Subject: New low-cost spinning reel

Hello,

We sell fishing tackle to weekend anglers and want a fixed-spool spinning reel of our own, to hang under a light to medium rod. It has to be cheap, because it will be many buyers' first reel. We expect to sell about 100,000 a year.

It must clamp into ordinary rod seats. That means a foot 64 mm long and 15 mm wide, hollowed for a 17 mm seat. Without line it should weigh no more than 300 g. With the crank put away, without tools, it should be no wider than 120 mm.

The spool should hold at least 100 m of 0.30 mm line, laid evenly enough to cast well. With a full spool, one turn of the crank should bring in at least 600 mm, and an angler should be able to wind against 15 N of line pull. At two crank turns a second the reel must not shake in the hand.

When a fish runs, line must slip out against a brake that the angler can set by hand during the fight, up to at least 35 N on a full spool. We want to hear it slip. The crank must not kick back when a fish pulls, and there should be no play to feel. Some anglers let line out by winding backwards, so that must be possible too.

For casting, one hand must be able to free the line, and it must stay free through a hard cast. Winding should catch it again within half a crank turn.

The reel will be used outdoors in rain and spray. It needn't survive being held under water.

Regards,
Purchasing, fishing tackle

# The design

**What the line does to the reel**

The brake must give 35 N, so I take 40 N as the working line pull. The line turns about a right angle at the rotor's roller, which therefore sees 40 × √2 = 57 N. Felt friction varies, so a fully tightened brake may hold more, and I size the drive and shafts for 55 N. At a full-spool radius of 21 mm that is 55 × 21 = 1,160 N mm of torque. For the hand I allow 50 N on the crank knob.

**Spool size and gear ratio**

A full spool of 21 mm radius needs 600 / (2π × 21) = 4.5 rotor turns per crank turn. I choose 36 teeth on 7, which is 5.14 and brings in 680 mm. With a 53 mm crank, 15 N of line needs 15 × 21 × 5.14 / 53 = 31 N at the knob before friction. The lip is 46 mm across and the arbor 27.6 mm. The line space is about 12.7 cm³, or 140 m of 0.30 mm line packed square.

**Getting the spool shaft past the crank**

The spool must move in and out, so its shaft runs back through the hollow pinion and past the crank axle. Plain bevel gears have axes that meet, and the shaft would run into the axle. A face gear with an offset helical pinion lets the crank axis sit 6.5 mm to one side. The 8 mm axle then clears the 3.95 mm shaft by 0.5 mm.

For the stroke, a cross-threaded worm would lay line most evenly, but it is a costly machined part. I use an 18-tooth gear on the axle, a 30-tooth gear and a peg at 7 mm radius, running in a slider's cross slot. The stroke is 14 mm in a line space 15.4 mm long at the arbor. One cycle takes 8.6 rotor turns; a peg turning with the crank would take only 5.1 and lay the line more coarsely. The peg slows at each end, so somewhat more line gathers there.

Brake torque also tries to turn the shaft. The slider passes it to a guide rod 13.5 mm away: 1,160 / 13.5 = 86 N. In the middle of a 33.5 mm span this bends the 2.5 mm rod to about 470 MPa, so the rod is hardened 420 stainless. The main shaft is too: at its cross-pin hole, 55 N on a 21 mm lever gives about 530 MPa.

**A brake inside the spool**

A brake at the tail would need a shaft that turns as well as slides, and washers in a gear case only 17 mm wide inside. The spool has room for three felts of 21.5 mm. A spring under the front knob presses them with about 205 N (65 N/mm × 3.2 mm). With friction of 0.15 on the felts and on the spool's seat, the line pull is 205 × 0.15 × (3 × 8.2 + 4.9) / 21 = 43 N. With 0.2 on the felts it is about 55 N. The range takes about 4.5 turns of the knob, so it sets finely. An acetal clicker sounds as the spool slips.

**No kick-back, yet reversible**

A 16-tooth ratchet alone would let the rotor run back up to 22.5 degrees, or 4 mm at the knob. A bought roller clutch on the pinion locks almost at once, and its 1.8 N m rating covers the 1.16 N m load. A sprung pawl holds the clutch's toothed outer ring. A lever under the body lifts the pawl for back-winding.

**Freeing and catching the line**

A wire bail on two rotor arms carries the line to the roller. A spring in one arm passes dead centre at 95 of the bail's 110 degrees, so it holds the bail shut or open. In the other arm, opening the bail pushes a wire lever back by 8 mm. A ramp on the housing lifts it again as the rotor turns, and the spring finishes the job. The ramp rises 4 mm over 36 mm of travel, so the crank meets no hard knock. A zinc weight in the second arm offsets the cone and roller.

**A crank that folds**

Standing out, the knob reaches 99 mm from the reel's centre, and with the rotor's sweep on the other side the reel would be about 150 mm wide. A crank that unscrews would pack as small, but leaves loose pieces. Mine folds at a hinge held by a sprung wedge bolt. The 4 mm square crank shaft sees about 200 MPa in torsion and, where it enters the axle, about 350 MPa in bending, so it is hardened as well.

**Materials and processes at 100,000 a year**

- Housing, cover, rotor and bail arms are moulded in PA6-GF30 and painted. They need even walls, draft and cored bosses. The ball-bearing seats are bored afterwards, because moulding can't hold their fit.
- Gears, slider, ratchet, pawl and hinge fork are die-cast zinc, with stock left on the fits. The axle's square is broached over only 12.4 mm, between round bores.
- The pinion is hobbed brass. Its journals are no thicker than the roots of the teeth, so the hob can run out.
- The spool is forged 6061 aluminium, turned, with milled ports, and anodised.
- The brake's washers are stamped. The bail, its spring's rod and its trip lever are bent from wire.
- Gold trim is plated ABS.

Four ball bearings, the clutch, screws, nuts, pins and shims are bought.

**Order of assembly**

The housing takes the first side bearing, oscillation gear, slider, pinion with its bearings, face gear and guide rod. The retainer, clutch and pawl go on the nose. The main shaft slides in and is screwed to the slider, then the second side bearing goes on the axle and the cover closes the case. The rear guard, trim and reverse lever follow. The rotor arrives built up with its bail and is clamped by a thin nut, which a screw locks. Then come the cross pin, seat, spool with its felts, drag knob, and last the crank with its cap.

**Check against the brief**

- Foot, 64 by 15 mm for a 17 mm seat: met.
- Mass up to 300 g: met, at about 260 g.
- Width up to 120 mm, crank away: met. The bail's front sweeps a 53 mm radius, so the reel is about 106 mm wide. The crank folds only where its knob clears the rotor.
- 100 m of line: met, about 140 m. Evenness of lay: to be tested.
- 600 mm per turn: met, 680 mm.
- Winding against 15 N: 31 N at the knob before friction. That stays within my 50 N if losses are under 38%, which is to be measured.
- Brake of 35 N: 43 N at the lower friction, to be tested on real felt. Its sound is also to be tested.
- No kick-back: the clutch's torque is covered; the feel is to be tested. The pawl's spring must outdo the clutch's drag, or the ring creeps forward and play returns. Back-winding: met.
- Freeing the line: I estimate only about 2 N to open the bail. With the roller on the side away from the rod, the ramp keeps the bail from latching open over about a sixth of a turn, so the angler must first turn the roller toward the rod. The ramp must be shortened, or the buyer asked whether this will do. Staying open through a hard cast is to be tested.
- Catching the line: met. The bail shuts within one rotor turn, or 70 degrees of crank, and its wire gathers the line within the next.
- No shake: I estimate 68 g mm of imbalance, which is 0.3 N at two crank turns a second. To be tested.
- Rain and spray: to be tested. Protection is overlapping covers, shielded bearings and grease.
- Low cost: not costed; tooling and pieces need quotes before release.

**Weak spots still open**

- The brake can exceed the 40 N working pull. At 55 N the roller sees 78 N, and the bail arm and rotor must be worked out for that.
- The bail's nylon stop corners see an estimated 80 to 90 MPa at each snap, which is high for 100,000 snaps. The lugs must grow and their sharp roots be rounded, and the first mouldings need that test. A softer spring would hold the bail open less firmly.
- Cast zinc gear teeth will wear in hard fights. A hand's 50 N puts about 200 N on teeth 2.2 mm wide; their strength and life are still to be calculated.
- The crank bearings sit in two separate mouldings, so some reels may turn stiffly. The spigots' play alone lets the seats sit 0.05 mm out of line, and the journals' slip fit takes up only 0.03 mm, so that play must shrink.
- The cone's nose is very thin where it meets the wire flush, and may not fill in casting. Its 0.075 mm wall must be thickened.

design.py (build123d, millimetres) builds the pieces and their assembly, and ends with product, the parts list, where each made piece names the folder of its shop programs. Its other words: bodies: what moves as one, the first standing still; joins: how the copies of a body hold; joints: a tree, each at 0 in the pose drawn; holds_by: the pair that keeps a setting, or hand, or load; stops: copies that meet at the end of a range; loops: pins that close a linkage; couples: gears, screws, belts and cables; followers: pushed along until they touch; plucks: bent aside at the tip; springs: their two ends; order: each copy with the way it comes from, and how far; show: about six seconds of the product at work; stands: false if it is held, hung or bolted down; mounted: what a wall, door or bench holds; comes_out: pulls right out; along: threaded on before the wire is fixed; in_place: wound, tied or threaded where it sits; yearly: how many are made in a year; spec: the ratings, loads, sizes and flows of such a product; aside: pushed off its place meanwhile; tolerances: datums, sizes and fits that matter, by piece. Part 1 of 3:

FILE: design.py
"""Front-drag spinning reel, size 3000. Z runs along the spool, X along the crank shaft, +Y toward the rod."""
from functools import cache
from math import acos, atan, atan2, cos, degrees, hypot, pi, radians, sin, sqrt, tan

from build123d import *

LIFT = 39.2  # the reel's origin above its tail
X, Y, Z = Vector(1, 0, 0), Vector(0, 1, 0), Vector(0, 0, 1)
CUT, KEEP = Mode.SUBTRACT, Mode.INTERSECT
PILOT, CLEAR, RECESS = 1.6, 2.2, 4.2  # holes for a 2 mm thread-forming screw and its head

# Gear case: its side outline (y, z), then sections (x, inset below, above, at the housing's tail, at the cover's tail)
CASE_UNDER, CASE_OVER, CASE_TAIL, CASE_FRONT = -13, 24.8, -37.3, 8
CASE_CURVE = [(CASE_UNDER, -18), (-11, -27.5), (-7, -35), (2, CASE_TAIL), (12, -34.5), (20, -27), (24.2, -15), (CASE_OVER, -3), (24.4, CASE_FRONT)]
CASE_OUTSIDE = [(0, 0, 0, 0, 0), (4, 0.4, 0.3, 0.6, 1.2), (7.3, 1.7, 1.3, 2, 5), (9.4, 3.7, 3, 4.2, 9.5), (10.3, 6, 5, 7, 13)]
CASE_INSIDE = [(0, 1.5, 1.5, 1.5, 1.5), (3.5, 1.8, 1.8, 1.8, 2.7), (6.4, 2.8, 2.5, 2.9, 6.2), (8, 4.4, 3.8, 4.8, 10.2), (8.7, 6.5, 5.5, 7.4, 13.4)]
COVER_SCREWS, COVER_SEAT, SPIGOT_D, SPIGOT_PLAY, SLOT_LEAN = [(-10.1, -5.5), (21, -0.3), (19.5, -22.5)], 3.5, 3.4, 0.1, 10
CRANK_Y, CRANK_Z = 6.5, -10.5
SIDE_BEARING_X, TRIM_X, BOSS_X, NECK_X, AXLE_X = 7.8, 10.4, 14.2, 16.2, 16.6
SIDE_SEAT, NOSE_SEAT, BEARING_W = 16, 13, 5  # bored seats of the 688 and 686 bearings
GUARD_EDGE = Plane((0, -12, -28), z_dir=(0, -2, 9))
GUARD_POST, POST_D, POST_H, GUARD_CAP = Vector(0, 19.3, -30.6), 4.4, 5.4, 1.6  # the post for the guard's screw
# The stem is an H: its sections (y, z, half width, half depth, rib), its web, and the underside of the wall that carries it
STEM = [(20, -7.4, 10, 11.2, 4.7), (27, -6.8, 9, 10.4, 4.7), (36, -3.9, 7.2, 8.7, 4.7), (48, 2.3, 6.4, 8, 4.7),
        (60, 8.8, 6.2, 7.9, 4.7), (68, 12, 6.1, 8.3, 4.5), (73, 13, 6, 9.8, 4.3), (78.5, 13, 6, 13.5, 4.5)]
STEM_WEB, STEM_ROOT = 4, 20.6
FOOT_Y, FOOT_Z, FOOT_LENGTH, FOOT_WIDTH, ROD_SEAT_D = 80, 13, 64, 15, 17  # standard foot for a 17 mm reel seat
ROD_SEAT = Vector(0, FOOT_Y + 5.7, FOOT_Z)
# Flange and nose
FLANGE_BACK, FLANGE_Z, NOSE_Z, NOSE_THROAT, BORES_END = 4.2, 6, 16.1, 10.8, 3.8
RAMP_R, RAMP_START, RAMP_ARC, RAMP_RISE = 22.8, 135, 90, 4  # the bail's trip ramp
SWITCH_SLOT = (-1.35, 3.75), (-15.6, -13.5), (BORES_END, 7)  # its ends stop the switch lever
RETAINER_SCREWS, RETAINER_T = [(8, 6.7), (-8, 6.7), (-5.2, -9)], 0.8
RETAINER = [(15.4, -3, 1.5), (15.4, 7, 2), (0, 17.5, 5), (-12, 9.3, 3.5), (-7.8, -12.8, 2.5), (-2, -12, 2), (7.5, -3, 2)]

# Drive: a helical pinion on an offset face gear, and a gear with a peg that strokes the spool
MODULE, PINION_TEETH, FACE_TEETH, HELIX, SHIFT = 0.7, 7, 36, 45, 0.6
PINION_TAIL, PINION_PHASE, PINION_NOSE, PINION_D, PINION_FLATS, PINION_FLATS_Z, PINION_BORE, PINION_THREAD, PINION_PITCH = -1.5, -33, 34, 6, 5.2, 15.8, 4, 29.2, 0.75
TAIL_BORE, TAIL_PLAY, TAIL_END, TAIL_BOSS_R = 5.3, 0.08, -5.6, 4.3  # the pinion's tail runs in a boss of the housing, behind the mesh
PINION_PITCH_R = MODULE * PINION_TEETH / 2 / cos(radians(HELIX))
PINION_TIP_R = PINION_PITCH_R + MODULE * (1 + SHIFT)
PINION = [(2.6, PINION_NOSE), (PINION_D / 2 - 0.005, PINION_NOSE - 0.4), (PINION_D / 2 - 0.005, FLANGE_Z), (4, FLANGE_Z), (PINION_TIP_R, FLANGE_Z - 0.6), (PINION_TIP_R, PINION_TAIL)]
FACE_TOOTH = [(12, 5.1, 6.7, 7.9, 10.4), (13.1, 4.85, 7.65, 9.85, 12.4), (14.2, 5.85, 9.4, 11.25, 14.7)]  # radius; angles of root, tip, tip, root
SHIM = 0.3  # on each side of the face gear; picked from 0.2 to 0.4 at assembly, to set mesh and end play
FACE_TIP, FACE_ROOT, FACE_BACK, AXLE_D, AXLE_SHOULDER, AXLE_SQUARE, AXLE_CORNER = 3.2, 4.8, 6.5, 8, SIDE_BEARING_X - SHIM - 0.03, 4.1, 0.6
AXLE_BORE, BORE_TIP, BORE_END, CORE_DRAFT = 5.35, 5.2, 6.2, 2  # the axle is broached square between two round bores, which guide the crank shaft's corners
JOURNAL_D = AXLE_D - 0.03  # a slip fit, which takes up what the two seats are out of line
SPUR_MODULE, SMALL_TEETH, LARGE_TEETH, SPUR_BACK, SPUR_FRONT = 0.6, 18, 30, -6.6, -4.4
OSC_Y, STUD_D, STUD_ROOT, STUD_TOP, PEG_D, THROW, PEG_ANGLE = 2, 5, -8.3, -5.25, 2.4, 7, -14
OSC_Z = CRANK_Z - sqrt((SPUR_MODULE * (SMALL_TEETH + LARGE_TEETH) / 2) ** 2 - (CRANK_Y - OSC_Y) ** 2)
MESH_ANGLE = degrees(atan2(OSC_Z - CRANK_Z, OSC_Y - CRANK_Y))
PEG_Y, SLIDER_Z = OSC_Y + THROW * cos(radians(PEG_ANGLE)), OSC_Z + THROW * sin(radians(PEG_ANGLE))
GUIDE_Y, GUIDE_Z, GUIDE_LENGTH, GUIDE_D, GUIDE_BORE = 13.5, -31.6, 47.5, 2.5, 2.7
SLIDER_FACE, SLIDER_HALF, SLIDER_BOSS = 2.3, 2.3, 2.85
SHAFT_D, SHAFT_TAIL, SHAFT_TIP, SHAFT_THREAD, SHAFT_FLATS, PIN_Z, PIN_D, PIN_LENGTH = 3.95, SLIDER_Z - 2.6, 73.5, 65, 2.6, 40.75, 1.5, 12

# Anti-reverse: a one-way roller clutch on the pinion. A sprung pawl holds its toothed ring still; the lever lifts the pawl for back-winding. Only the lever shows
CLUTCH_D, CLUTCH_BORE, CLUTCH_W, CLUTCH_Z, CLUTCH_GRIP, SLEEVE_TOP, ROTOR_WASHER_T = 12, 8, 8, 17.1, 0.03, 25.3, 0.5
RATCHET_TEETH, RATCHET_ROOT, RATCHET_TIP, RATCHET_Z, RATCHET_T, RATCHET_PHASE = 16, 7.1, 8.1, 17.3, 2.4, 267
PAWL_AT, PAWL_LEG, PAWL_HEEL, PAWL_STUD = Vector(8.3, -8.3), Vector(4.2, -13.7), Vector(12.8, -6.2), 19.8
PAWL_SPRING_Z, PAWL_SPRING_Y = 14.5, (-4.9, 5.5)
SWITCH_AT, SWITCH_LEAN, SWITCH_THROW, SWITCH_T, SHOULDER = Vector(1.5, -13.2, 0.4), 8, 18, 1.6, 2.2
DETENT_R, BALL_D, DIMPLE_D, DETENT_FLOOR, SWITCH_PAD_X = 5.2, 2, 1.5, -8.5, -5.8  # a sprung ball holds the lever on or off
DETENT_BALL = SWITCH_AT + (-DETENT_R, SWITCH_T - SHOULDER + sqrt(BALL_D ** 2 - DIMPLE_D ** 2) / 2 + 0.01, 0)

# Rotor and bail
ROTOR_TURN = -6
ROTOR_BACK, ROTOR_SEAT, WEB_Z, ROTOR_NUT_Z, CUP_TOP, GUSSET_Z, LOCK_Y = 6.5, SLEEVE_TOP + ROTOR_WASHER_T, 27.4, 30.4, 38, 19, 7
ARM_X, POCKET_X, WELL_X = 31, 27.9, 26.3  # an arm's face, its pocket, and the well in that for spring or weight
POCKET = [(-6.8, 5), (7, 5), (7, 37), (6, 40), (0, 38), (-4.3, 36.1), (-6.8, 25)]  # (y, z)
WELL = [(-6.8, 14), (2.6, 14), (2.6, 37.4), (-1, 37.4), (-4.3, 36.1), (-6.8, 25)]
SPRING_WELL = [(2, 21.5), (2.6, 21.5), (6.7, 34), (6.7, 37), (5.9, 39.4), (2.6, 39.4), (1.6, 37.4)]
ARM_PAD = [(13, 23.5, -7, 7.6), (39, 24.4, -4.6, 7), (45.5, 26.1, -2, 2.5)]  # stiffens an arm on its inner side (z, x, from y, to y)
ARM_SEAT = [(26.1, 4), (ARM_X, 24), (ARM_X, 50)]  # the faces that carry an arm cover (x, z)
ARM_EDGE = [(-35, 14.6), (-18, 16, 14), (-8.6, 25, 16), (-7.3, 47.3, 7), (7.9, 47.3, 7), (8.8, 21, 8), (16, 15, 8), (35, 14.6)]  # (y, z)
ARM_COVER = [(29.6, 3), (34, 14.5), (36.7, 29), (37.7, 34), (37.7, 45)]  # its crown (x, z)
ARM_PLAN = [(-8.6, 4.5), (8.6, 4.5), (9.2, 19), (3.8, 23), (2.3, 28), (1, 32.5), (3.4, 43), (-3.4, 43), (-9.4, 31)]  # its outline (y, z), which leaves room for the open bail
ARM_SCREW, SHELF_X = Vector(32.4, 2.2, 17.5), 32.1
PIVOT_Z, HUB_R, HUB_X, PIVOT_D, PIVOT_BOSS_X, PIVOT_HEAD = 40, 7.2, 31.1, 5, 34.3, 8
LUG, LUG_INNER, LUG_OUTER, LUG_CORNER, LUG_PLAY = (256, 306), 3.2, 6, 0.6, 0.2  # a lug on each hub stops the bail as it snaps shut
HUB_SEAT, BAIL_OPEN = PIVOT_BOSS_X - 0.1, 110  # open, the bail stands 6 clear of the coils that leave the spool's lip
# The line roller runs on two acetal collars; cone and bail arm shroud its ends
ROLLER_X, ROLLER_Z, ROLLER_Y, CONE_Y, SHROUD_Y, HEAD_Y, SPIGOT_Y, ROLLER_SCREW_Y = 36.7, 60, 4.6, 6.1, 10.3, 11.8, 12.6, 13.8
ROLLER_PIN, ROLLER_PLAY, ROLLER_BORE, SHROUD_R, COLLAR_T = 4, 0.16, 5.8, 4.35, 0.8
ROLLER = [(4, 5.4), (4.2, 5.2), (4.2, 4.5), (3.5, 2.7, 1.5), (4.2, 0.9), (4.2, 0.2), (4, 0)]
CONE = [(-5, 37.2, 53.7, 1.6), (-3, 37.1, 53.9, 2.35), (0, 36.8, 54.9, 3.5), (2.8, ROLLER_X, 57, 5.4), (5.2, ROLLER_X, ROLLER_Z, 7.2)]  # (y, x, z, radius); it starts flush with the wire
BAIL_NECK = [(43, 33.5, 2, 1.4, 4.4), (47, 35.1, 5.6, 2.3, 5.2), (50, 36.9, 9.4, 3.7, 4.1), (53, 37.9, 12.3, 5.2, 2.4), (56.5, 37.1, 13.4, 6, 1.3)]  # (z, x, y, half sizes)
HOLDER_NECK = [(44, -33.5, 1.4, 1.4, 4), (48.3, -34.7, 4, 2.1, 3.4), (52, -35.2, 4.6, 2.8, 3.8)]
BAIL_D, BAIL_FLARE, BAIL_KINK_R, BAIL_SIDE_R, BAIL_FRONT_R, IN_CONE, IN_HOLDER = 3, 15, 12, 32, 39, 6, 10.2
BAIL_THREAD, BAIL_PITCH, CONE_MOUTH, CONE_HOLE, HOLDER_HOLE = 3.5, 0.5, 3.05, 7.5, 10.8  # M3 in the cone, set in epoxy
WINDOW_AT, WINDOW, PINCH = 7, (2.2, 4.3), (4.1, 1.9)  # the wire is pinched flat through the holder's window
BAIL_END, HOLDER_MOUTH = Vector(CONE[0][1], CONE[0][0], CONE[0][2]), Vector(HOLDER_NECK[-1][1], CONE[0][0], CONE[0][2])
BAIL_SWEEP = degrees(acos(((BAIL_END.X - HOLDER_MOUTH.X) / 2 + BAIL_KINK_R - (BAIL_KINK_R + BAIL_SIDE_R) * cos(radians(BAIL_FLARE))) / (BAIL_FRONT_R - BAIL_SIDE_R)))
BAIL_SIDE = [(BAIL_FLARE, BAIL_KINK_R), (-BAIL_FLARE - BAIL_SWEEP, BAIL_SIDE_R)]
BAIL = [IN_CONE + 0.2, *BAIL_SIDE, (2 * BAIL_SWEEP - 180, BAIL_FRONT_R), *BAIL_SIDE[::-1], IN_HOLDER + 0.2]  # bent in one plane
# The toggle in the roller's arm holds the bail open or shut; the trip lever in the other arm rides up the ramp and shuts it. Both are hard-drawn wire
TOGGLE_D, TRIP_D, WIRE_TIP, PIN_R, COLLAR_AT, COLLAR_D, COLLAR_H, LEDGE_T = 1.2, 1.5, 33.2, 5, 1.4, 3.8, 1.5, 2
TOGGLE_PIN, TRIP_PIN = (Vector(x, PIN_R * sin(radians(a)), PIVOT_Z + PIN_R * cos(radians(a))) for x, a in ((28.65, 92), (-28.8, 24)))
TOGGLE_SEAT, TRIP_KNEE, TRIP_TAIL, TRIP_END = Vector(TOGGLE_PIN.X, -3.2, 15), Vector(TRIP_PIN.X, 3.4, 40.6), Vector(TRIP_PIN.X, 5.3, 15.4), -20.8
TOGGLE_WAY, TOGGLE_SPAN = (TOGGLE_SEAT - TOGGLE_PIN).normalized(), (TOGGLE_SEAT - TOGGLE_PIN).length
TOGGLE_ROD = [WIRE_TIP - TOGGLE_PIN.X - TOGGLE_D, (90, TOGGLE_D), TOGGLE_SPAN + 0.2]
TRIP_LEVER = [Vector(-WIRE_TIP, TRIP_PIN.Y, TRIP_PIN.Z), TRIP_PIN, TRIP_KNEE, TRIP_TAIL, Vector(TRIP_END, TRIP_TAIL.Y, TRIP_TAIL.Z)]  # its knee passes the pivot
# A weight in the holder's arm balances cone and roller: its layers (from x, to x, outline)
WEIGHT_X, WEIGHT_TOP = POCKET_X + 0.2, [(2.4, 36.2), (-4.1, 35.8), (-6.6, 25)]
WEIGHT = [(WEIGHT_X, WELL_X, [(-6.6, 14.2), (2.4, 14.2), *WEIGHT_TOP]),
          (WEIGHT_X, 29.9, [(-6.6, 7.5), (2.4, 7.5), *WEIGHT_TOP]),
          (29.9, 30.8, [(-6.5, 7.6), (2.3, 7.6), (2.3, 12.5), (6.7, 12.5), (6.7, 32.2), (-4.8, 32.2), (-6.5, 25)]),
          (30.8, 32.3, [(-6.4, 12.6), (6.6, 12.6), (6.6, 17.5), (2.2, 17.5), (1.5, 22.5), (0.2, 27.6), (-1, 31.7), (-4.8, 31.7), (-6.4, 25)])]

# Spool: its outside from the lip backward (radius, z), and the drag chamber
SPOOL_FRONT, SPOOL_UNDER, SKIRT_BACK, LIP_R, SKIRT_R, SKIRT_BORE_R, ARBOR_R = 67.2, 45, 25.2, 23, 22.5, 21.3, 13.8
SPOOL_LIP = [(21.8, SPOOL_FRONT), (LIP_R, 66.4, 0.6), (LIP_R, 65.4, 0.6)]
SPOOL_RECESS = [(21.4, 63.2, 0.6), (ARBOR_R, 62.2, 1.5), (ARBOR_R, 46.8, 1.5), (SKIRT_R, 46.2, 0.8)]
SKIRT = [(SKIRT_R, SKIRT_BACK + 0.3), (SKIRT_R - 0.3, SKIRT_BACK)]
GROOVES, GROOVE_R, GROOVE_DEPTH = [60.3 - 1.3 * k for k in range(7)], 0.5, 0.25
CHAMBER_R, CHAMBER_Z, DISH_Z, SPOOL_BORE, EAR_W, EAR_R, EAR_Z, CLIP_Z, CLIP_R, CLIP_W, CLIP_D = 11, 50, 64.1, 7, 3.2, 12.5, 51.2, 55.5, 11.8, 1, 0.8
SPOOL_CHAMBER = [(20.4, SPOOL_FRONT), (20.4, DISH_Z, 0.3), (CHAMBER_R, DISH_Z), (CHAMBER_R, CHAMBER_Z, 0.25), (SPOOL_BORE / 2, CHAMBER_Z)]
SKIRT_INSIDE = [(SKIRT_BORE_R, SKIRT_BACK), (SKIRT_BORE_R, SPOOL_UNDER, 0.4), (SPOOL_BORE / 2, SPOOL_UNDER)]
PORTS, PORT_PHASE, PORT_Z, PORT_W, PORT_H, PORT_R = 16, 4, 38.3, 7.2, 8.8, 0.8  # round corners
FELT_T, FELT_BORE, WASHER_T, DISC_T = 0.8, 10, 0.8, 1  # drag stack, seat and clicker
SPOOL_SHIM, PIN_WASHER_T = 0.5, 0.8  # the spool turns on a fibre shim, whose thickness sets the line lay
SEAT_Z, SEAT_TOP, LUG_Z = PIN_Z + PIN_D / 2 + PIN_WASHER_T, SPOOL_UNDER - SPOOL_SHIM, 39.7
CLICKER_SCREW, CLICKER_PEG, CLICKER_T, CLICKER_HOLE = Vector(-11, -3.5, SPOOL_UNDER), Vector(-11.4, 3, SPOOL_UNDER), 1.5, 4.2
STACK_TOP = CHAMBER_Z + 3 * (FELT_T + WASHER_T)
CLIP = [6.5, *[(60, 2), 9.6] * 4, (60, 2), 2.5]
DISH_RIM, KNOB_UNDER, KNOB_DECK, DISH_TOP, DRAG_TURNS, DRAG_PITCH = 66.8, 67.8, 69.1, 70.3, 1.25, 0.7
# Spring and thrust disc stay in the knob behind a ring; the disc's two fingers click in the flutes of its cup
CUP_R, CUP_MOUTH, FLUTES, FLUTE_R, DISC_R, FINGER_T, NIB_R, DISC_DROP = 8.9, 60.2, 24, (7.35, 7.8), 6.8, 0.8, 7.7, 2.2
NIB_Z, NIB_H = CUP_MOUTH + DISC_DROP - STACK_TOP, 1.4

# Crank: x along its shaft, z toward the knob
CRANK_TILT, CRANK_R = 14, 53
SQUARE, SQUARE_R, SQUARE_END, STUB_D, STUB_PITCH, STUB_END, ANCHOR_D, ANCHOR_X, SHAFT_END = 4, 0.5, -14, 3, 0.5, -22, 2, 20, 23
STUB = [(STUB_D / 2 - 0.35, STUB_END), (STUB_D / 2, STUB_END + 0.35), (STUB_D / 2, SQUARE_END)]  # M3
INSERT_D, INSERT_LENGTH, INSERT_FLANGE = 4.6, 5.7, (7, 0.5)  # the flange of the cap's insert bears on the axle
HINGE, HINGE_D, HINGE_PLAY, TONGUE_R, TONGUE_HALF, FOLD = Vector(32, 0, 1.5), 2.5, 0.05, 5.6, 3.7, 90
FORK_BEAD = 22.6, 24.6
CRANK_ARM = [(35, 1.5, 0, 3.1, 5), (42, 2.7, 8, 3.7, 6.7), (49, 4.7, 26, 4.5, 7), (55.5, 9, 48, 4.4, 5.8), (59.8, 16, 68, 4, 4.4),
             (62, 25, 79, 3.6, 3.6), (63.3, 34, 83, 3.3, 3.3), (64.3, 43, 84, 3.1, 3.1), (65, 52, 86, 3, 3)]  # (x, z, slope, half sizes)
EYE_X, TENON_D, TENON, SLEEVE_X, SLEEVE_END, SLEEVE_BORE, GRIP_X, GRIP_HOLE, GRIP_FLOOR = 69.4, 4, 6.4, 72.1, 91.7, 4, 92, 7.5, 2.3
EYE_HOLE, EYE_MOUTH, DRILL_POINT = TENON + 0.1, 4.8, 1.2  # the spindle's hole is countersunk and reamed, and keeps 0.9 of metal behind its point
TRIGGER_Y, TRIGGER_T, TRIGGER_SCREW, TRIGGER_TRAVEL, TRIGGER_SPRING = 1.5, 2, (45.6, 4.6), 3.6, (47, 57, 8.6)
# The trigger's bolt passes under the hinge pin, in a channel of the fork; its 9 degree wedge (x, z) jams there, and can go TAKE_UP further in. A key on its neck is its second guide
PIN_EDGE, LATCH_GAP = 3.8, 0.03  # the tongue keeps 1.5 diameters round the hinge pin's centre
BOLT_TOP, BOLT_W, BOLT_END, WEDGE, TAKE_UP = HINGE.Z - PIN_EDGE - LATCH_GAP, 3.5, 38.5, [(25.9, -3.85), (29.4, -4.4)], 1.6
CHANNEL_Z, NECK_FRONT, NECK_BACK = WEDGE[1][1] - 0.2, 36.5, -3.3
KEY_AT, KEY_LENGTH, KEY_W, KEY_H = (40, 0.6), 3, 1.6, 1.2
SLEEVE = [(2.8, 0), (3, -0.2), (3, -11.2), (3.4, -11.2), (3.7, -11.5), (3.7, SLEEVE_X - SLEEVE_END + 0.3), (3.4, SLEEVE_X - SLEEVE_END)]
SPINDLE = [(0, -TENON), (1.7, -TENON), (2.03, 0.6 - TENON), (2.03, 0), (3.5, 0, 0.3), (3.5, 2.6, 0.3), (1.97, 2.6), (1.97, 24.4, 0.3), (0, 24.4)]
CLIP_GROOVE = (3.2, SLEEVE_END - EYE_X + 0.1, SLEEVE_END - EYE_X + 0.75)  # for a DIN 6799 3.2 clip
GRIP, GRIP_TILT = [(1.5, 15.5), (6.1, 13.8, 5), (7.4, 3.4, 50), (7.4, 0)], -76  # half of the barrel

# Coil springs: wire, outside, active coils, free length, fitted length
SPRINGS = {"Drag spring": (1.9, 10.8, 2.5, 14.3, KNOB_UNDER - STACK_TOP - DISC_T),
           "Toggle spring": (0.75, 4.5, 18, 26.6, TOGGLE_SPAN - COLLAR_AT - COLLAR_H),
           "Detent spring": (0.35, 2, 5, 4.5, DETENT_FLOOR - DETENT_BALL.Y - BALL_D / 2),
           "Pawl spring": (0.25, 2.6, 12, 12.8, PAWL_SPRING_Y[1] - PAWL_SPRING_Y[0]),
           "Trigger spring": (0.3, 2.4, 14, 14.2, TRIGGER_SPRING[1] - TRIGGER_SPRING[0])}
CRANK_AXIS, ROLLER_AXIS = Plane((0, CRANK_Y, CRANK_Z), x_dir=Y, z_dir=X), Plane((ROLLER_X, 0, ROLLER_Z), x_dir=X, z_dir=Y)


def outline(corners):
    """A face through corners (u, v) or (u, v, radius)."""
    face = Face(Wire.make_polygon([c[:2] for c in corners]))
    for u, v, *radius in corners:
        if radius:
            face = face.fillet_2d(radius[0], [face.vertices().sort_by_distance((u, v, 0))[0]])
    return face if face.normal_at().Z > 0 else -face

def polar(radius, angle):
    return radius * cos(radians(angle)), radius * sin(radians(angle))


def lathed(profile, on=Plane.XY, mode=Mode.ADD):
    """Revolves a profile (radius, height) about the plane's normal."""
    add(on * Solid.revolve(Plane.XZ * outline(profile), 360, Axis.Z), mode=mode)


def boss(at, way, d, length, draft=0, mode=Mode.ADD):
    """A round boss that narrows by its draft along way."""
    lathed([(0, 0), (d / 2, 0), (d / 2 - length * tan(radians(draft)), length), (0, length)], Plane(at, z_dir=way), mode)


def bore(at, way, d, depth, draft=0):
    boss(at, way, d, depth, draft, CUT)


def block(xs, ys, zs, mode=Mode.ADD):
    add(Solid.make_box(*(b - a for a, b in (xs, ys, zs)), Plane((xs[0], ys[0], zs[0]))), mode=mode)


def keyed_hole(d, flats, z, depth):
    """Cuts a bore with two flats."""
    with BuildSketch(Plane.XY.offset(z)) as hole:
        Circle(d / 2)
        Rectangle(flats, d + 1, mode=KEEP)
    extrude(hole.sketch, depth, mode=CUT)


def sector(inner, outer, start, end, corner=0):
    """A ring sector round the bail pivot (y, z); angles run from +Z toward +Y."""
    face = Face.revolve(Edge.make_line((*polar(inner, 90 - end), 0), (*polar(outer, 90 - end), 0)), end - start, Axis.Z)
    if corner:
        face = face.fillet_2d(corner, face.vertices())
    return Pos(0, PIVOT_Z) * (face if face.normal_at().Z > 0 else -face)


def star(teeth, inner, outer):
    return outline([polar(inner if k % 2 else outer, 180 * k / teeth) for k in range(2 * teeth)])


def gear(module, teeth, phase=0, helix=0, shift=0, backlash=0):
    """The section of a 20 degree involute gear with a tooth at the angle phase."""
    pitch, pressure = module * teeth / 2 / cos(radians(helix)), atan(tan(radians(20)) / cos(radians(helix)))
    radii = [pitch + module * (shift + k) for k in (-1.25, -0.1, 1)]
    rolls = [acos(min(1, pitch * cos(pressure) / r)) for r in radii]
    halves = [degrees((pi / 2 + 2 * shift * tan(radians(20))) / teeth - backlash / 2 / pitch + tan(pressure) - pressure - tan(a) + a) for a in rolls]
    tooth = [*zip(radii, (-h for h in halves)), (radii[2], 0), *zip(radii[::-1], halves[::-1]), (radii[0], 180 / teeth)]
    points = [polar(r, phase + a + 360 * k / teeth) for k in range(teeth) for r, a in tooth]
    return Face(Wire([Edge.make_three_point_arc(*(points + points)[k:k + 3]) for k in range(0, len(points), 2)]))


def oval(plane, a, b):
    return plane * Face(Wire([Edge.make_ellipse(max(a, b), min(a, b))])).rotate(Axis.Z, 90 * (b > a))


def squarish(plane, a, b):
    """A section between an ellipse and a rectangle."""
    ring = [(1, 0), (0.78, -0.78), (0, -1), (-0.78, -0.78), (-1, 0), (-0.78, 0.78), (0, 1), (0.78, 0.78)]
    return plane * Face(Wire([Edge.make_spline([(a * u, b * v) for u, v in ring], periodic=True)]))


def make_wire(moves, d):
    """Wire from the origin along +X: a number feeds, (angle, radius) bends."""
    with BuildPart() as wire:
        with BuildLine() as path:
            leg = Line((0, 0), (moves[0], 0))
            for move in moves[1:]:
                leg = JernArc(leg @ 1, leg % 1, move[1], move[0]) if isinstance(move, tuple) else Line(leg @ 1, leg @ 1 + (leg % 1) * move)
        with BuildSketch(Plane.YZ):
            Circle(d / 2)
        sweep(path=path.line)
    return wire.part


def make_ring(outside, inside, height):
    with BuildPart() as ring:
        boss((0, 0, 0), Z, outside, height)
        bore((0, 0, 0), Z, inside, height)
    return ring.part


def make_spring(name):
    wire, outside, _, _, fitted = SPRINGS[name]
    return make_ring(outside, outside - 2 * wire, fitted)


# Body

@cache
def case_form(inside=False, grow=0):
    """The rounded gear case, or the room in it."""
    rows = CASE_INSIDE if inside else CASE_OUTSIDE
    sections = []
    for x, under, over, tail in [(-r[0], *r[1:4]) for r in rows[:0:-1]] + [(*r[:3], r[4]) for r in rows]:
        wide, long = 1 - (under + over - 2 * grow) / (CASE_OVER - CASE_UNDER), 1 - (tail - grow) / (CASE_FRONT - CASE_TAIL)
        points = [Vector(x, CASE_UNDER + under - grow + (y - CASE_UNDER) * wide, CASE_FRONT + (z - CASE_FRONT) * long) for y, z in [(CASE_UNDER, CASE_FRONT), *CASE_CURVE]]
        sections.append(Wire([Edge.make_line(*points[:2]), Edge.make_spline(points[1:], parameters=list(range(len(CASE_CURVE)))), Edge.make_line(points[-1], points[0])]))
    return Solid.make_loft(sections)


def flange_back(side, gap=0):
    """The flange's rear face, drafted toward one side."""
    return Plane((0, 0, FLANGE_BACK - gap), z_dir=(-0.011 * side, 0, 1))


@cache
def switch_block(play=0):
    with BuildPart() as pad:
        with BuildSketch(Plane.YZ.offset(-10)):
            add(outline([(-16, -2.4 - play), (DETENT_FLOOR + 1.1 + play, -2.4 - play), (DETENT_FLOOR + 1.1 + play, 5.5), (-16, 5.5)]))
        extrude(amount=14.6 + play, taper=1)
    return pad.part


@cache
def case_half(side, stock):
    """One half of the gear case with its screw bosses, the guide rod's seat and the crank boss."""
    way = X * side
    with BuildPart() as room:
        add(case_form(inside=True))
        for y, z in COVER_SCREWS:
            boss(way * 11 + (0, y, z), -way, 6 if side > 0 else 5.2, 12, 1, CUT)
        extrude(Plane.YZ.offset(11 * side) * outline([(11.2, -40), (11.2, -29.3), (16.2, -29.3), (16.2, -23), (28, -23), (28, -40)]), 12, -way, taper=1, mode=CUT)
        if side < 0:
            add(switch_block(), mode=CUT)
            extrude(Plane.XY.offset(-24) * outline([(-11, STEM_ROOT - 0.3), (1, STEM_ROOT), (1, 28), (-11, 28)]), 30, mode=CUT)
            split(bisect_by=flange_back(1), keep=Keep.BOTTOM)
    with BuildPart() as half:
        add(case_form())
        add(room.part, mode=CUT)
        split(bisect_by=Plane.YZ, keep=Keep.TOP if side > 0 else Keep.BOTTOM)
        split(bisect_by=flange_back(1, 0.05 if side > 0 else -0.6), keep=Keep.BOTTOM)
        axis = Plane(CRANK_AXIS.origin, x_dir=Z, z_dir=way)
        lathed([(0, SIDE_BEARING_X), (9.5, SIDE_BEARING_X), (9.8, 9.5), (9.6, BOSS_X, 0.6), (6.6, BOSS_X), (6.6, NECK_X), (0, NECK_X)], axis)
        seat, floor = SIDE_SEAT / 2 - stock, SIDE_BEARING_X + BEARING_W
        lathed([(0, 7), (seat, 7), (seat, floor), (6.9, floor), (6.9, floor + 0.3), (4.9, floor + 0.3), (4.9, 17), (0, 17)], axis, CUT)
        bore((0, GUIDE_Y, GUIDE_Z - 0.2), Z, GUIDE_BORE, 4)
    return half.part


@cache
def stem_and_foot():
    with BuildPart() as foot:
        loft([oval(Plane((0, FOOT_Y, FOOT_Z + k * (FOOT_LENGTH / 4 + 0.5))), FOOT_WIDTH / 2 - 0.1 * abs(k), 6.3 - 1.1 * abs(k)) for k in range(-2, 3)], ruled=True)
        half = FOOT_LENGTH / 2
        extrude(Plane.XZ.shift_origin((0, 0, FOOT_Z)).offset(-FOOT_Y) * outline([(0, half), (-8, half - 0.5, 5), (-8, 0.5 - half, 5), (0, -half), (8, 0.5 - half, 5), (8, half - 0.5, 5)]), 10, mode=KEEP)
    with BuildPart() as stem:
        loft([squarish(Plane((0, y, z), x_dir=Z, z_dir=Y), depth, width) for y, z, width, depth, _ in STEM])
        for side in (1, -1):
            web, out = side * STEM_WEB / 2, side * 12
            loft([Plane((0, y, z), x_dir=Z, z_dir=Y) * outline([(depth - rib + 0.6, out), (depth - rib, web, 1.2), (rib - depth, web, 1.2), (rib - depth - 0.6, out)])
                  for y, z, _, depth, rib in STEM], mode=CUT)
        extrude(Plane.XY.offset(-30) * outline([(0, 10), (12, 10), (12, CASE_OVER + 0.5), (0, CASE_OVER + 0.2)]), 40, mode=CUT)  # room for the side cover
        add(case_form(grow=-0.7), mode=CUT)
        add(foot.part)
        bore(ROD_SEAT - Z * 40, Z, ROD_SEAT_D, 80)
    return stem.part


def tail_boss():
    """Carries the pinion's tail; it is hollowed where the side bearing goes by, and where the face gear's teeth run."""
    r = TAIL_BOSS_R
    with BuildPart() as post:
        extrude(Plane.YZ.offset(-9) * outline([(-r - 0.1, TAIL_END - 0.1), (r + 0.1, TAIL_END - 0.1), (r + 0.1, PINION_TAIL - 0.2), (-r - 0.1, PINION_TAIL - 0.2)]), 14, taper=0.6)
        extrude(Plane.XY * outline([(-10, -r - 0.3), (r, -r - 0.1, r), (r, r + 0.1, r), (-10, r + 0.3)]), -8, mode=KEEP)
        lathed([(0, -10), (SIDE_SEAT / 2 + 0.03, -10), (SIDE_SEAT / 2 + 0.18, 5), (0, 5)], CRANK_AXIS, CUT)
        lathed([(FACE_TOOTH[0][0] - 0.3, FACE_TIP - 0.25), (16, FACE_TIP - 0.25), (16, 5), (FACE_TOOTH[0][0] - 0.35, 5)], CRANK_AXIS, CUT)
    return post.part


def make_housing(stock=0):
    """stock: what the mould leaves in the bearing seats."""
    with BuildPart() as flange:
        with BuildSketch(Plane((0, 2, 3))):
            Ellipse(22.5, 23.5)
        extrude(amount=FLANGE_Z - 3)
        for side in (1, -1):
            split(bisect_by=flange_back(side), keep=Keep.TOP)
    with BuildPart() as housing:
        add(case_half(-1, stock))
        add(flange.part)
        add(stem_and_foot())
        add(tail_boss())
        bore(Z * (TAIL_END - 1), Z, TAIL_BORE - stock, 6)
        add(switch_block() & Solid.make_box(12, 9, 9, Plane((SWITCH_PAD_X, SWITCH_AT.Y, -3))))
        boss(SWITCH_AT - X * DETENT_R, -Y, BALL_D + 1.3, 0.4)
        bore((DETENT_BALL.X, DETENT_FLOOR, DETENT_BALL.Z), -Y, BALL_D + 0.15, 6)
        bore(SWITCH_AT, Y, PILOT, 5)
        for y, z in COVER_SCREWS[:2]:  # two spigots locate the cover
            boss((0, y, z), X, SPIGOT_D, 1)
        for y, z in COVER_SCREWS:
            bore((1, y, z), -X, PILOT, 6.1)
        boss((-9.2, OSC_Y, OSC_Z), X, 7.6, STUD_ROOT + 9.2)
        boss((STUD_ROOT, OSC_Y, OSC_Z), X, STUD_D - 0.12, STUD_TOP - STUD_ROOT)
        bore((STUD_TOP, OSC_Y, OSC_Z), -X, PILOT, 4.2)
        boss(GUARD_POST, Z, POST_D, POST_H)
        bore(GUARD_POST, Z, PILOT, POST_H - 0.4)
        tall = NOSE_Z - FLANGE_Z
        boss((0, 0, FLANGE_Z), Z, 17, tall, 1)
        for at in RETAINER_SCREWS:
            boss((*at, FLANGE_Z), Z, 4.8, tall, 1)
            bore((*at, NOSE_Z), -Z, PILOT, 7)
        boss(PAWL_AT + Z * FLANGE_Z, Z, 6, RATCHET_Z - 0.1 - FLANGE_Z, 1)
        with BuildSketch(Plane.XY.offset(FLANGE_Z)):
            with Locations(PAWL_AT * 0.72):
                Rectangle(2.5, 2.2, rotation=-45)
            add(outline([(9.9, -3.1), (15.7, -3.1), (15.7, 6.9, 1), (9.9, 6.9)]))
        extrude(amount=tall, taper=1)
        block((PAWL_HEEL.X - 1.45, PAWL_HEEL.X + 1.45), (-4, PAWL_SPRING_Y[1]), (PAWL_SPRING_Z - 1.35, 17), CUT)  # trough of the pawl spring
        extrude(Plane((PAWL_HEEL.X, 0.5, 14)) * Face.make_rect(1.8, 9.4), -7, taper=1, mode=CUT)
        boss(PAWL_AT + Z * NOSE_Z, Z, 4, PAWL_STUD - NOSE_Z)
        bore(PAWL_AT + Z * PAWL_STUD, -Z, PILOT, 9)
        boss((0, GUIDE_Y, FLANGE_Z), Z, 5.4, 3)
        bore((0, GUIDE_Y, BORES_END), Z, GUIDE_BORE, 7)
        tops = {RAMP_START - RAMP_ARC * k / 6: FLANGE_Z + 0.3 + RAMP_RISE * k / 6 for k in range(7)}
        loft([Rot(90, a, 0) * outline([(RAMP_R - 1, FLANGE_Z - 0.5), (RAMP_R + 1, FLANGE_Z - 0.5), (RAMP_R + 0.9, z), (RAMP_R - 0.9, z)]) for a, z in tops.items()])
        bore((0, 0, FLANGE_Z), Z, NOSE_SEAT - 2 * stock, 11)
        bore(Z * BORES_END, Z, NOSE_THROAT, 3)
        block(*SWITCH_SLOT, CUT)
    return housing.part


def make_side_cover(stock=0):
    with BuildPart() as cover:
        add(case_half(1, stock))
        add(switch_block(0.15), mode=CUT)
        bore(GUARD_POST - Z * 5, Z, POST_D + 0.3, POST_H + 5.15)
        with BuildSketch(Plane.YZ):  # a hole and a slot for the spigots
            with Locations(COVER_SCREWS[0]):
                Circle((SPIGOT_D + SPIGOT_PLAY) / 2)
            with Locations(COVER_SCREWS[1]):
                SlotCenterToCenter(0.5, SPIGOT_D + SPIGOT_PLAY, rotation=SLOT_LEAN)
        extrude(amount=1.2, mode=CUT)
        for y, z in COVER_SCREWS:
            lathed([(0, 0), (1.2, 0), (1.2, COVER_SEAT), (RECESS / 2, COVER_SEAT), (RECESS / 2 + 0.1, 12), (0, 12)], Plane((0, y, z), z_dir=X), CUT)
    return cover.part


def make_rear_guard():
    with BuildPart() as guard:
        with BuildSketch(Plane.XY.offset(-29)):  # ribs
            with GridLocations(2.2, 0, 4, 1):
                Rectangle(1.1, 36)
        extrude(amount=-11, taper=0.7)
        add(case_form(grow=1.85), mode=KEEP)
        add(case_form(grow=1.45))
        add(case_form(grow=2.05) & Solid.make_box(14, 12, 3, Plane((-7, -15, -29.8))))  # bead along the front edge
        extrude(Plane.XZ * outline([(-6, -15), (-4.7, -41), (4.7, -41), (6, -15)]), 30, both=True, mode=KEEP)
        boss(GUARD_POST - Z * GUARD_CAP, Z, POST_D + 2.4, 11, -1.5)
        add(case_form(grow=0.2), mode=CUT)
        split(bisect_by=GUARD_EDGE, keep=Keep.BOTTOM)
        bore(GUARD_POST, Z, POST_D + 0.2, 9, -1)
        bore(GUARD_POST, -Z, CLEAR, 3)
    return guard.part


def make_trim_ring():
    with BuildPart() as ring:
        lathed([(10, TRIM_X), (11, TRIM_X), (10.7, 14.4), (9, 15.3), (6.68, 15.3), (6.68, BOSS_X), (9.75, BOSS_X, 0.4)])
        with BuildSketch(Plane.XY.offset(TRIM_X)):
            with PolarLocations(10.7, 20):
                Circle(0.65)
        extrude(amount=3.7, taper=3)
    return ring.part


def make_retainer():
    with BuildPart() as plate:
        with BuildSketch():
            add(outline(RETAINER))
            Circle(5.5, mode=CUT)
            with Locations(*RETAINER_SCREWS):
                Circle(CLEAR / 2, mode=CUT)
        extrude(amount=RETAINER_T)
    return plate.part


# Drive

def make_face_gear(cast=False):
    """As cast, the journals have stock and the bore is a round hole, cored with draft from both ends."""
    r, end = JOURNAL_D / 2, AXLE_X
    journal = [(r + 0.45, AXLE_SHOULDER + 0.3), (r + 0.3, end + 0.3)] if cast else [(r, AXLE_SHOULDER), (r, end - 0.3), (r - 0.3, end)]
    tip = [(4.5, journal[0][1]), *journal, (0, journal[-1][1])]
    rim = FACE_TOOTH[-1][0]
    with BuildPart() as wheel:
        middle = [(4.6, SPUR_BACK), (4, SPUR_BACK), (4, 3, 0.3), (6.1, 3.1), (6.3, FACE_ROOT), (rim + 0.1, FACE_ROOT), (rim + 0.1, 5.8), (11, FACE_BACK), (4.6, FACE_BACK)]
        lathed([(a, -b) for a, b in tip[::-1]] + middle + tip)
        extrude(Plane.XY.offset(SPUR_BACK) * gear(SPUR_MODULE, SMALL_TEETH, MESH_ANGLE - CRANK_TILT, backlash=0.06), SPUR_FRONT - SPUR_BACK)
        heights = (FACE_ROOT, FACE_TIP, FACE_TIP, FACE_ROOT)
        tooth = Solid.make_loft([Wire.make_polygon([(*polar(radius / cos(radians(a - sum(angles) / 4)), a), z) for a, z in zip(angles, heights)]) for radius, *angles in FACE_TOOTH], ruled=True)
        with PolarLocations(0, FACE_TEETH, -ROTOR_TURN * PINION_TEETH / FACE_TEETH - CRANK_TILT):
            add(tooth)
        for way in (Z, -Z):
            if cast:
                bore(way * (end + 1), -way, AXLE_BORE - 0.4, end + 1, CORE_DRAFT)
            else:
                lathed([(0, BORE_TIP), (AXLE_BORE / 2, BORE_END), (AXLE_BORE / 2, end), (0, end)], Plane((0, 0, 0), z_dir=way), CUT)
        if not cast:
            with BuildSketch():
                RectangleRounded(AXLE_SQUARE, AXLE_SQUARE, AXLE_CORNER)
            extrude(amount=end, both=True, mode=CUT)
    return wheel.part


def make_pinion():
    width = FLANGE_Z - PINION_TAIL
    with BuildPart() as pinion:
        teeth = Plane.XY.offset(PINION_TAIL) * gear(MODULE, PINION_TEETH, PINION_PHASE, HELIX, SHIFT)
        add(Solid.extrude_linear_with_rotation(teeth, (0, 0, PINION_TAIL), Z * width, -degrees(width * tan(radians(HELIX)) / PINION_PITCH_R)))
        lathed([(4, FLANGE_Z), (5, FLANGE_Z - 1), (5, 7), (4, 7)], mode=CUT)
        lathed([(0, PINION_NOSE), *PINION[:3], (0, FLANGE_Z)])
        boss(Z * PINION_TAIL, -Z, TAIL_BORE - TAIL_PLAY, PINION_TAIL - TAIL_END)
        bore(Z * TAIL_END, Z, PINION_BORE, PINION_NOSE - TAIL_END)
        for side in (1, -1):
            block(sorted((side * PINION_FLATS / 2, side * 4)), (-4, 4), (PINION_FLATS_Z, PINION_NOSE + 1), CUT)
    return pinion.part


def make_oscillation_gear(stock=0):
    with BuildPart() as wheel:
        extrude(Plane.XY.offset(SPUR_BACK) * gear(SPUR_MODULE, LARGE_TEETH, MESH_ANGLE + 180 + 180 / LARGE_TEETH, backlash=0.08), SPUR_FRONT - SPUR_BACK)
        boss((*polar(THROW, PEG_ANGLE), SPUR_FRONT), Z, PEG_D, 1.8)
        boss(Z * SPUR_BACK, -Z, 7.6, SPUR_BACK - STUD_ROOT - 0.05)
        bore(Z * STUD_ROOT, Z, STUD_D - 2 * stock, 4)
        bore(Z * (STUD_TOP - 0.1), Z, 7, 1)  # for the head of its screw
    return wheel.part


def make_slider(cast=False):
    h = SLIDER_HALF
    with BuildPart() as slider:
        shape = Plane.YZ * outline([(-5.5, -1.4), (-4.6, -h), (9, -h, 0.8), (10.9, -0.3, 1), (10.9, 2.1), (15.9, 2.1, 0.5), (15.9, 8, 0.5), (11.1, 8, 0.5), (11.1, 4.6, 1), (8.8, h, 1), (-5.5, h, 0.4)])
        for way in (X, -X):
            extrude(shape, SLIDER_FACE, way, taper=1)
        boss((0, 0, 0), X, 2 * SLIDER_BOSS, SLIDER_BOSS, 1)
        with BuildSketch(Plane.YZ.offset(-SLIDER_FACE)) as ribs:  # they form the cross slot
            with Locations([(OSC_Y, side * (PEG_D / 2 + 0.55)) for side in (1, -1)]):
                Rectangle(2 * THROW + 0.4, 0.95)
            chamfer(ribs.vertices().group_by(Axis.Y)[0], 0.5)
        extrude(amount=SPUR_FRONT + SLIDER_FACE + 0.3, taper=1)
        bore((0, GUIDE_Y, 0), Z, GUIDE_BORE - 0.4 * cast, 10)
        keyed_hole(SHAFT_D + 0.15, SHAFT_FLATS + 0.1, -3, 6)
        lathed([(0, 1), (CLEAR / 2, 1), (CLEAR / 2, SLIDER_BOSS - 1.2), (2.3, SLIDER_BOSS), (0, SLIDER_BOSS)], Plane.YZ, CUT)
    return slider.part


def make_guide_rod():
    """Shut in between its seat in the case and the bearing retainer."""
    with BuildPart() as rod:
        boss((0, 0, 0), Z, GUIDE_D, GUIDE_LENGTH)
    return rod.part

def make_main_shaft():
    r = SHAFT_D / 2
    with BuildPart() as shaft:
        lathed([(0, SHAFT_TAIL), (r - 0.3, SHAFT_TAIL), (r, SHAFT_TAIL + 0.3), (r, SHAFT_TIP - 0.5), (r - 0.5, SHAFT_TIP), (0, SHAFT_TIP)])
        for side in (1, -1):
            for span in ((SHAFT_TAIL - 1, SLIDER_Z + SLIDER_BOSS), (CHAMBER_Z, SHAFT_TIP + 1)):
                block(sorted((side * SHAFT_FLATS / 2, side * 3)), (-3, 3), span, CUT)
        bore((-3, 0, SLIDER_Z), X, 2, 6)  # M2
        bore((-3, 0, PIN_Z), X, PIN_D, 6)
    return shaft.part


# Anti-reverse

def make_ratchet(stock=0):
    with BuildPart() as ratchet:
        teeth = [polar(r, RATCHET_PHASE + 360 * k / RATCHET_TEETH + a) for k in range(RATCHET_TEETH) for r, a in ((RATCHET_TIP, -3), (RATCHET_TIP, 0), (RATCHET_ROOT, 0))]
        extrude(Plane.XY.offset(RATCHET_Z) * outline(teeth), RATCHET_T)
        boss(Z * (RATCHET_Z + RATCHET_T), Z, 2 * RATCHET_ROOT - 0.04, CLUTCH_Z + CLUTCH_W - RATCHET_Z - RATCHET_T, 1.2)
        bore(Z * CLUTCH_Z, Z, CLUTCH_D - CLUTCH_GRIP - 2 * stock, CLUTCH_W, 1 if stock else 0)
    return ratchet.part


def make_pawl():
    with BuildPart() as pawl:
        with BuildSketch(Plane.XY.offset(RATCHET_Z)):
            add(outline([(-0.28, -7.2), (-0.4, -9.4, 0.6), (4, -11.2), (8, -10), (7, -6.6), (2.5, -7.92)]))
            for end in (PAWL_LEG, PAWL_HEEL):
                SlotCenterPoint((PAWL_AT + end) / 2, end, 3.2)
            with Locations(PAWL_AT):
                Circle(3.3)
                Circle(2.05, mode=CUT)
        extrude(amount=PAWL_STUD - 0.15 - RATCHET_Z)
        boss(PAWL_LEG + Z * RATCHET_Z, -Z, 3, 10, 1)
        boss(PAWL_HEEL + Z * RATCHET_Z, -Z, 2.7, 4, 1)
    return pawl.part


def make_switch_lever():
    with BuildPart() as lever:
        with BuildSketch():
            add(outline([(0, 2.6), (-10.6, 0.2, 3), (-10.8, -13.4, 2.2), (-6.6, -13.4, 2.2), (-4.8, -8, 6), (-5.2, -2.8, 1), (0, -2.8)]))
            Circle(3.3)
            with Locations(Rot(0, 0, SWITCH_LEAN) * Pos(-0.4, 0)):
                Rectangle(3.2, 9.5, align=(Align.CENTER, Align.MIN))  # finger that lifts the pawl
            Circle(1.6, mode=CUT)
        extrude(amount=SWITCH_T)
        with BuildSketch(Plane((-7.9, -7.5, SWITCH_T))):
            SlotOverall(9.5, 2.8, rotation=88)
        extrude(amount=-0.3, taper=30, mode=CUT)
        boss((-5.1, -0.8, SWITCH_T), Z, 2.2, 0.4, 20)
        for angle in (0, SWITCH_THROW):  # dimples for the ball
            bore((*polar(DETENT_R, 180 + angle), 0), Z, DIMPLE_D, 0.5, 40)
    return lever.part


# Rotor and bail

def over_arm_seat():
    """All that lies outside the seat of the arm cover."""
    return Solid.extrude(Plane.XZ.offset(-30) * outline([*ARM_SEAT, (55, 50), (55, 4)]), -Y * 60)


def trip_slot():
    return Solid.extrude_taper(Plane((25.3, TRIP_TAIL.Y, ROTOR_BACK - 1)) * Face.make_rect(10.4, TRIP_D + 0.6), Z * (TRIP_TAIL.Z - ROTOR_BACK + 2.2), 0.6)


@cache
def make_rotor():
    with BuildPart() as cup:
        lathed([(25.5, ROTOR_BACK), (28, ROTOR_BACK, 1.6), (29.3, 10), (29.8, 10.2), (30.8, 12.5, 8), (32, 24, 40), (32, 49), (27.7, 49), (27.4, 23, 20), (25.6, 14, 2.5), (19, 14), (19, 12), (25.3, 12, 1)])
        extrude(Plane.XZ.offset(-12) * outline([(26, 14), (26.5, 49), (28.5, 49), (28.5, 14)]), 24)
        extrude(Plane.YZ * outline([(-35, 0), *ARM_EDGE, (35, 0)]), 35, both=True, mode=KEEP)
        fillet([e for e in cup.edges() if (e @ 0.5).Z > 14.3 and hypot((e @ 0.5).X, (e @ 0.5).Y) > 30 and abs((e @ 0.5).Y) > 1 and abs((e % 0.5).Z) > 1e-4], 1.6)
        lathed([(0, ROTOR_SEAT), (6.4, ROTOR_SEAT), (7.4, WEB_Z), (17.4, WEB_Z, 1.5), (17.7, 12, 0.8), (22, 12), (22, 14), (20.2, 14, 1.2), (19.8, CUP_TOP), (18.4, CUP_TOP),
                (18.2, ROTOR_NUT_Z, 0.6), (0, ROTOR_NUT_Z)])
        loft([Plane.XY.offset(z) * outline([(x, y0), (27, y0 - 2), (27, y1 + 1), (x, y1)]) for z, x, y0, y1 in ARM_PAD], ruled=True)
        for y, width in ((TRIP_TAIL.Y, 5.2), (-5.4, 2.4)):  # gussets against the line's pull
            extrude(Plane((22.2, y, 13)) * Face.make_rect(8, width), GUSSET_Z - 13, taper=1)
        boss((0, LOCK_Y, ROTOR_NUT_Z), -Z, 4.6, ROTOR_NUT_Z - ROTOR_SEAT, 1)
        split(bisect_by=Plane.YZ)
        add(over_arm_seat(), mode=CUT)
        with BuildSketch(Plane.YZ.offset(POCKET_X)):  # pocket for toggle or trip lever, and the slot whose ends stop the bail
            add([sector(4, 6, 80, 110), sector(2, 6, 100, 200)])
            add(outline(POCKET))
            add(sector(LUG_INNER - LUG_PLAY, LUG_OUTER + LUG_PLAY, LUG[0], LUG[1] + BAIL_OPEN, LUG_CORNER + LUG_PLAY))
        extrude(amount=4, mode=CUT)
        extrude(Plane.YZ.offset(WELL_X) * outline(WELL), 2, mode=CUT)
        boss((POCKET_X, 0, PIVOT_Z), X, PIVOT_D - 0.15, PIVOT_BOSS_X - POCKET_X)
        bore((PIVOT_BOSS_X, 0, PIVOT_Z), -X, 2, 8.6)
        boss((WELL_X, ARM_SCREW.Y, ARM_SCREW.Z), X, 4, ARM_X - WELL_X)
        bore(ARM_SCREW, -X, PILOT, 6.8)
        add(trip_slot(), mode=CUT)
        mirror(about=Plane.YZ)
        extrude(Plane.YZ.offset(WELL_X) * outline(SPRING_WELL), 2, mode=CUT)  # roller's side: room and ledge for the toggle spring
        ledge = Plane(TOGGLE_SEAT + TOGGLE_WAY * LEDGE_T / 2 + X * (WELL_X - TOGGLE_SEAT.X), x_dir=TOGGLE_WAY, z_dir=X)
        extrude(ledge * Face.make_rect(LEDGE_T, 5), 4.5, X)
        extrude(ledge.offset(POCKET_X - WELL_X) * Face.make_rect(3, 2), 3, X, mode=CUT)
        extrude(Plane.YZ.offset(-POCKET_X) * sector(PIVOT_D / 2 - 0.05, LUG_OUTER + LUG_PLAY, 0, 105), -4, mode=CUT)  # holder's side: room for the trip lever; the cover's screw clamps the weight
        bore((0.2 - ARM_X, ARM_SCREW.Y, ARM_SCREW.Z), -X, 4.2, 1)
        keyed_hole(PINION_D + 0.1, PINION_FLATS + 0.1, ROTOR_SEAT, 5)
        bore((0, LOCK_Y, ROTOR_NUT_Z), -Z, PILOT, 5)
    return cup.part


def arm_crown(inset):
    """All that lies under the arm cover's rounded face."""
    return Plane((12, 0, 0), x_dir=-X, z_dir=Z) * make_turned([(0, 3), *[(x - 12 - inset, z) for x, z in ARM_COVER], (0, 45)])


def make_balance_weight():
    with BuildPart() as weight:
        for start, end, corners in WEIGHT:
            extrude(Plane.YZ.offset(start) * outline([(*corner, 0.5) for corner in corners]), end - start, taper=1)
        add(arm_crown(1.4), mode=KEEP)
        lathed([(0, WELL_X), (2.15, WELL_X), (2.1, ARM_X), (3.05, ARM_X), (3.1, 33), (0, 33)], Plane((0, ARM_SCREW.Y, ARM_SCREW.Z), z_dir=X), CUT)
    return weight.part.mirror(Plane.YZ)


def arm_cover_form(inset):
    """The arm cover's outside, or the room in it."""
    with BuildPart() as form:
        with BuildSketch(Plane.YZ.offset(25)):
            add(outline(ARM_PLAN))
            if inset:
                offset(amount=-inset, kind=Kind.INTERSECTION)
        extrude(amount=14, taper=5)
        add(arm_crown(inset), mode=KEEP)
    return form.part


@cache
def arm_cover_room():
    """What the cover leaves free: toggle or weight, trip lever, and the swing of the bail arm."""
    with BuildPart() as room:
        add(arm_cover_form(1.1))
        block((25, ARM_X), (0, 7.2), (17, 30))
        with BuildSketch(Plane.YZ.offset(24)):
            with Locations((0, PIVOT_Z)):
                Circle(HUB_R + 0.8)
        extrude(amount=14, taper=1)
        split(bisect_by=Plane.YZ.offset(PIVOT_BOSS_X + 1.4), keep=Keep.BOTTOM)  # the tip over the pivot screw is solid
        boss((ARM_X, ARM_SCREW.Y, ARM_SCREW.Z), X, 5.6, 5, -2, CUT)
    return room.part


def make_arm_cover(side=1):
    with BuildPart() as cover:
        with BuildSketch(Plane.YZ.offset(25)):  # crossed ribs
            with Locations((-2.5, 19)):
                Rectangle(1.1, 27, rotation=27)
                Rectangle(1.1, 27, rotation=-27)
        extrude(amount=14)
        add(arm_cover_form(-0.4), mode=KEEP)
        add(arm_cover_form(0))
        extrude(Plane.YZ.offset(25) * outline([(0, 18), (7.2, 18), (7.2, 34), (0, 34)]), SHELF_X - 25)  # shuts the pocket under the open bail
        add(over_arm_seat(), mode=KEEP)
        add(arm_cover_room(), mode=CUT)
        bore(ARM_SCREW, X, RECESS, 4)
        bore(ARM_SCREW, -X, CLEAR, 2)
    return cover.part if side > 0 else cover.part.mirror(Plane.YZ)


def bail_hub():
    with BuildPart() as hub:
        lathed([(0, HUB_X), (HUB_R, HUB_X), (HUB_R, 34), (HUB_R - 1.2, 35, 1.2), (0, 35)], Plane((0, 0, PIVOT_Z), x_dir=-Z, z_dir=X))
        extrude(Plane.YZ.offset(HUB_X) * sector(LUG_INNER, LUG_OUTER, *LUG, LUG_CORNER), 2.2, -X)
    return hub.part


def pivot_hole(side):
    lathed([(0, 30), (PIVOT_D / 2, 30), (PIVOT_D / 2, HUB_SEAT), (PIVOT_HEAD / 2 + 0.2, HUB_SEAT), (PIVOT_HEAD / 2 + 0.2, 37), (0, 37)], Plane((0, 0, PIVOT_Z), z_dir=X * side), CUT)


def make_bail_arm():
    with BuildPart() as arm:
        add(bail_hub())
        loft([oval(Plane((x, y, z)), a, b) for z, x, y, a, b in BAIL_NECK])
        lathed([(0, SHROUD_Y), (5.2, SHROUD_Y, 0.4), (7.7, 12, 0.8), (7.7, 14.4, 1.2), (3, 15.5), (0, 15.5)], ROLLER_AXIS)  # it falls away from the line's path to a full spool
        socket = ROLLER_PIN / 2 + 0.04
        lathed([(0, 10), (SHROUD_R, 10), (SHROUD_R, HEAD_Y), (socket, HEAD_Y), (socket, SPIGOT_Y), (CLEAR / 2, SPIGOT_Y), (CLEAR / 2, ROLLER_SCREW_Y), (2.2, ROLLER_SCREW_Y), (2.2, 16), (0, 16)], ROLLER_AXIS, CUT)
        pivot_hole(1)
        bore((HUB_X, TOGGLE_PIN.Y, TOGGLE_PIN.Z), X, TOGGLE_D + 0.25, WIRE_TIP - HUB_X + 0.2)
    return arm.part
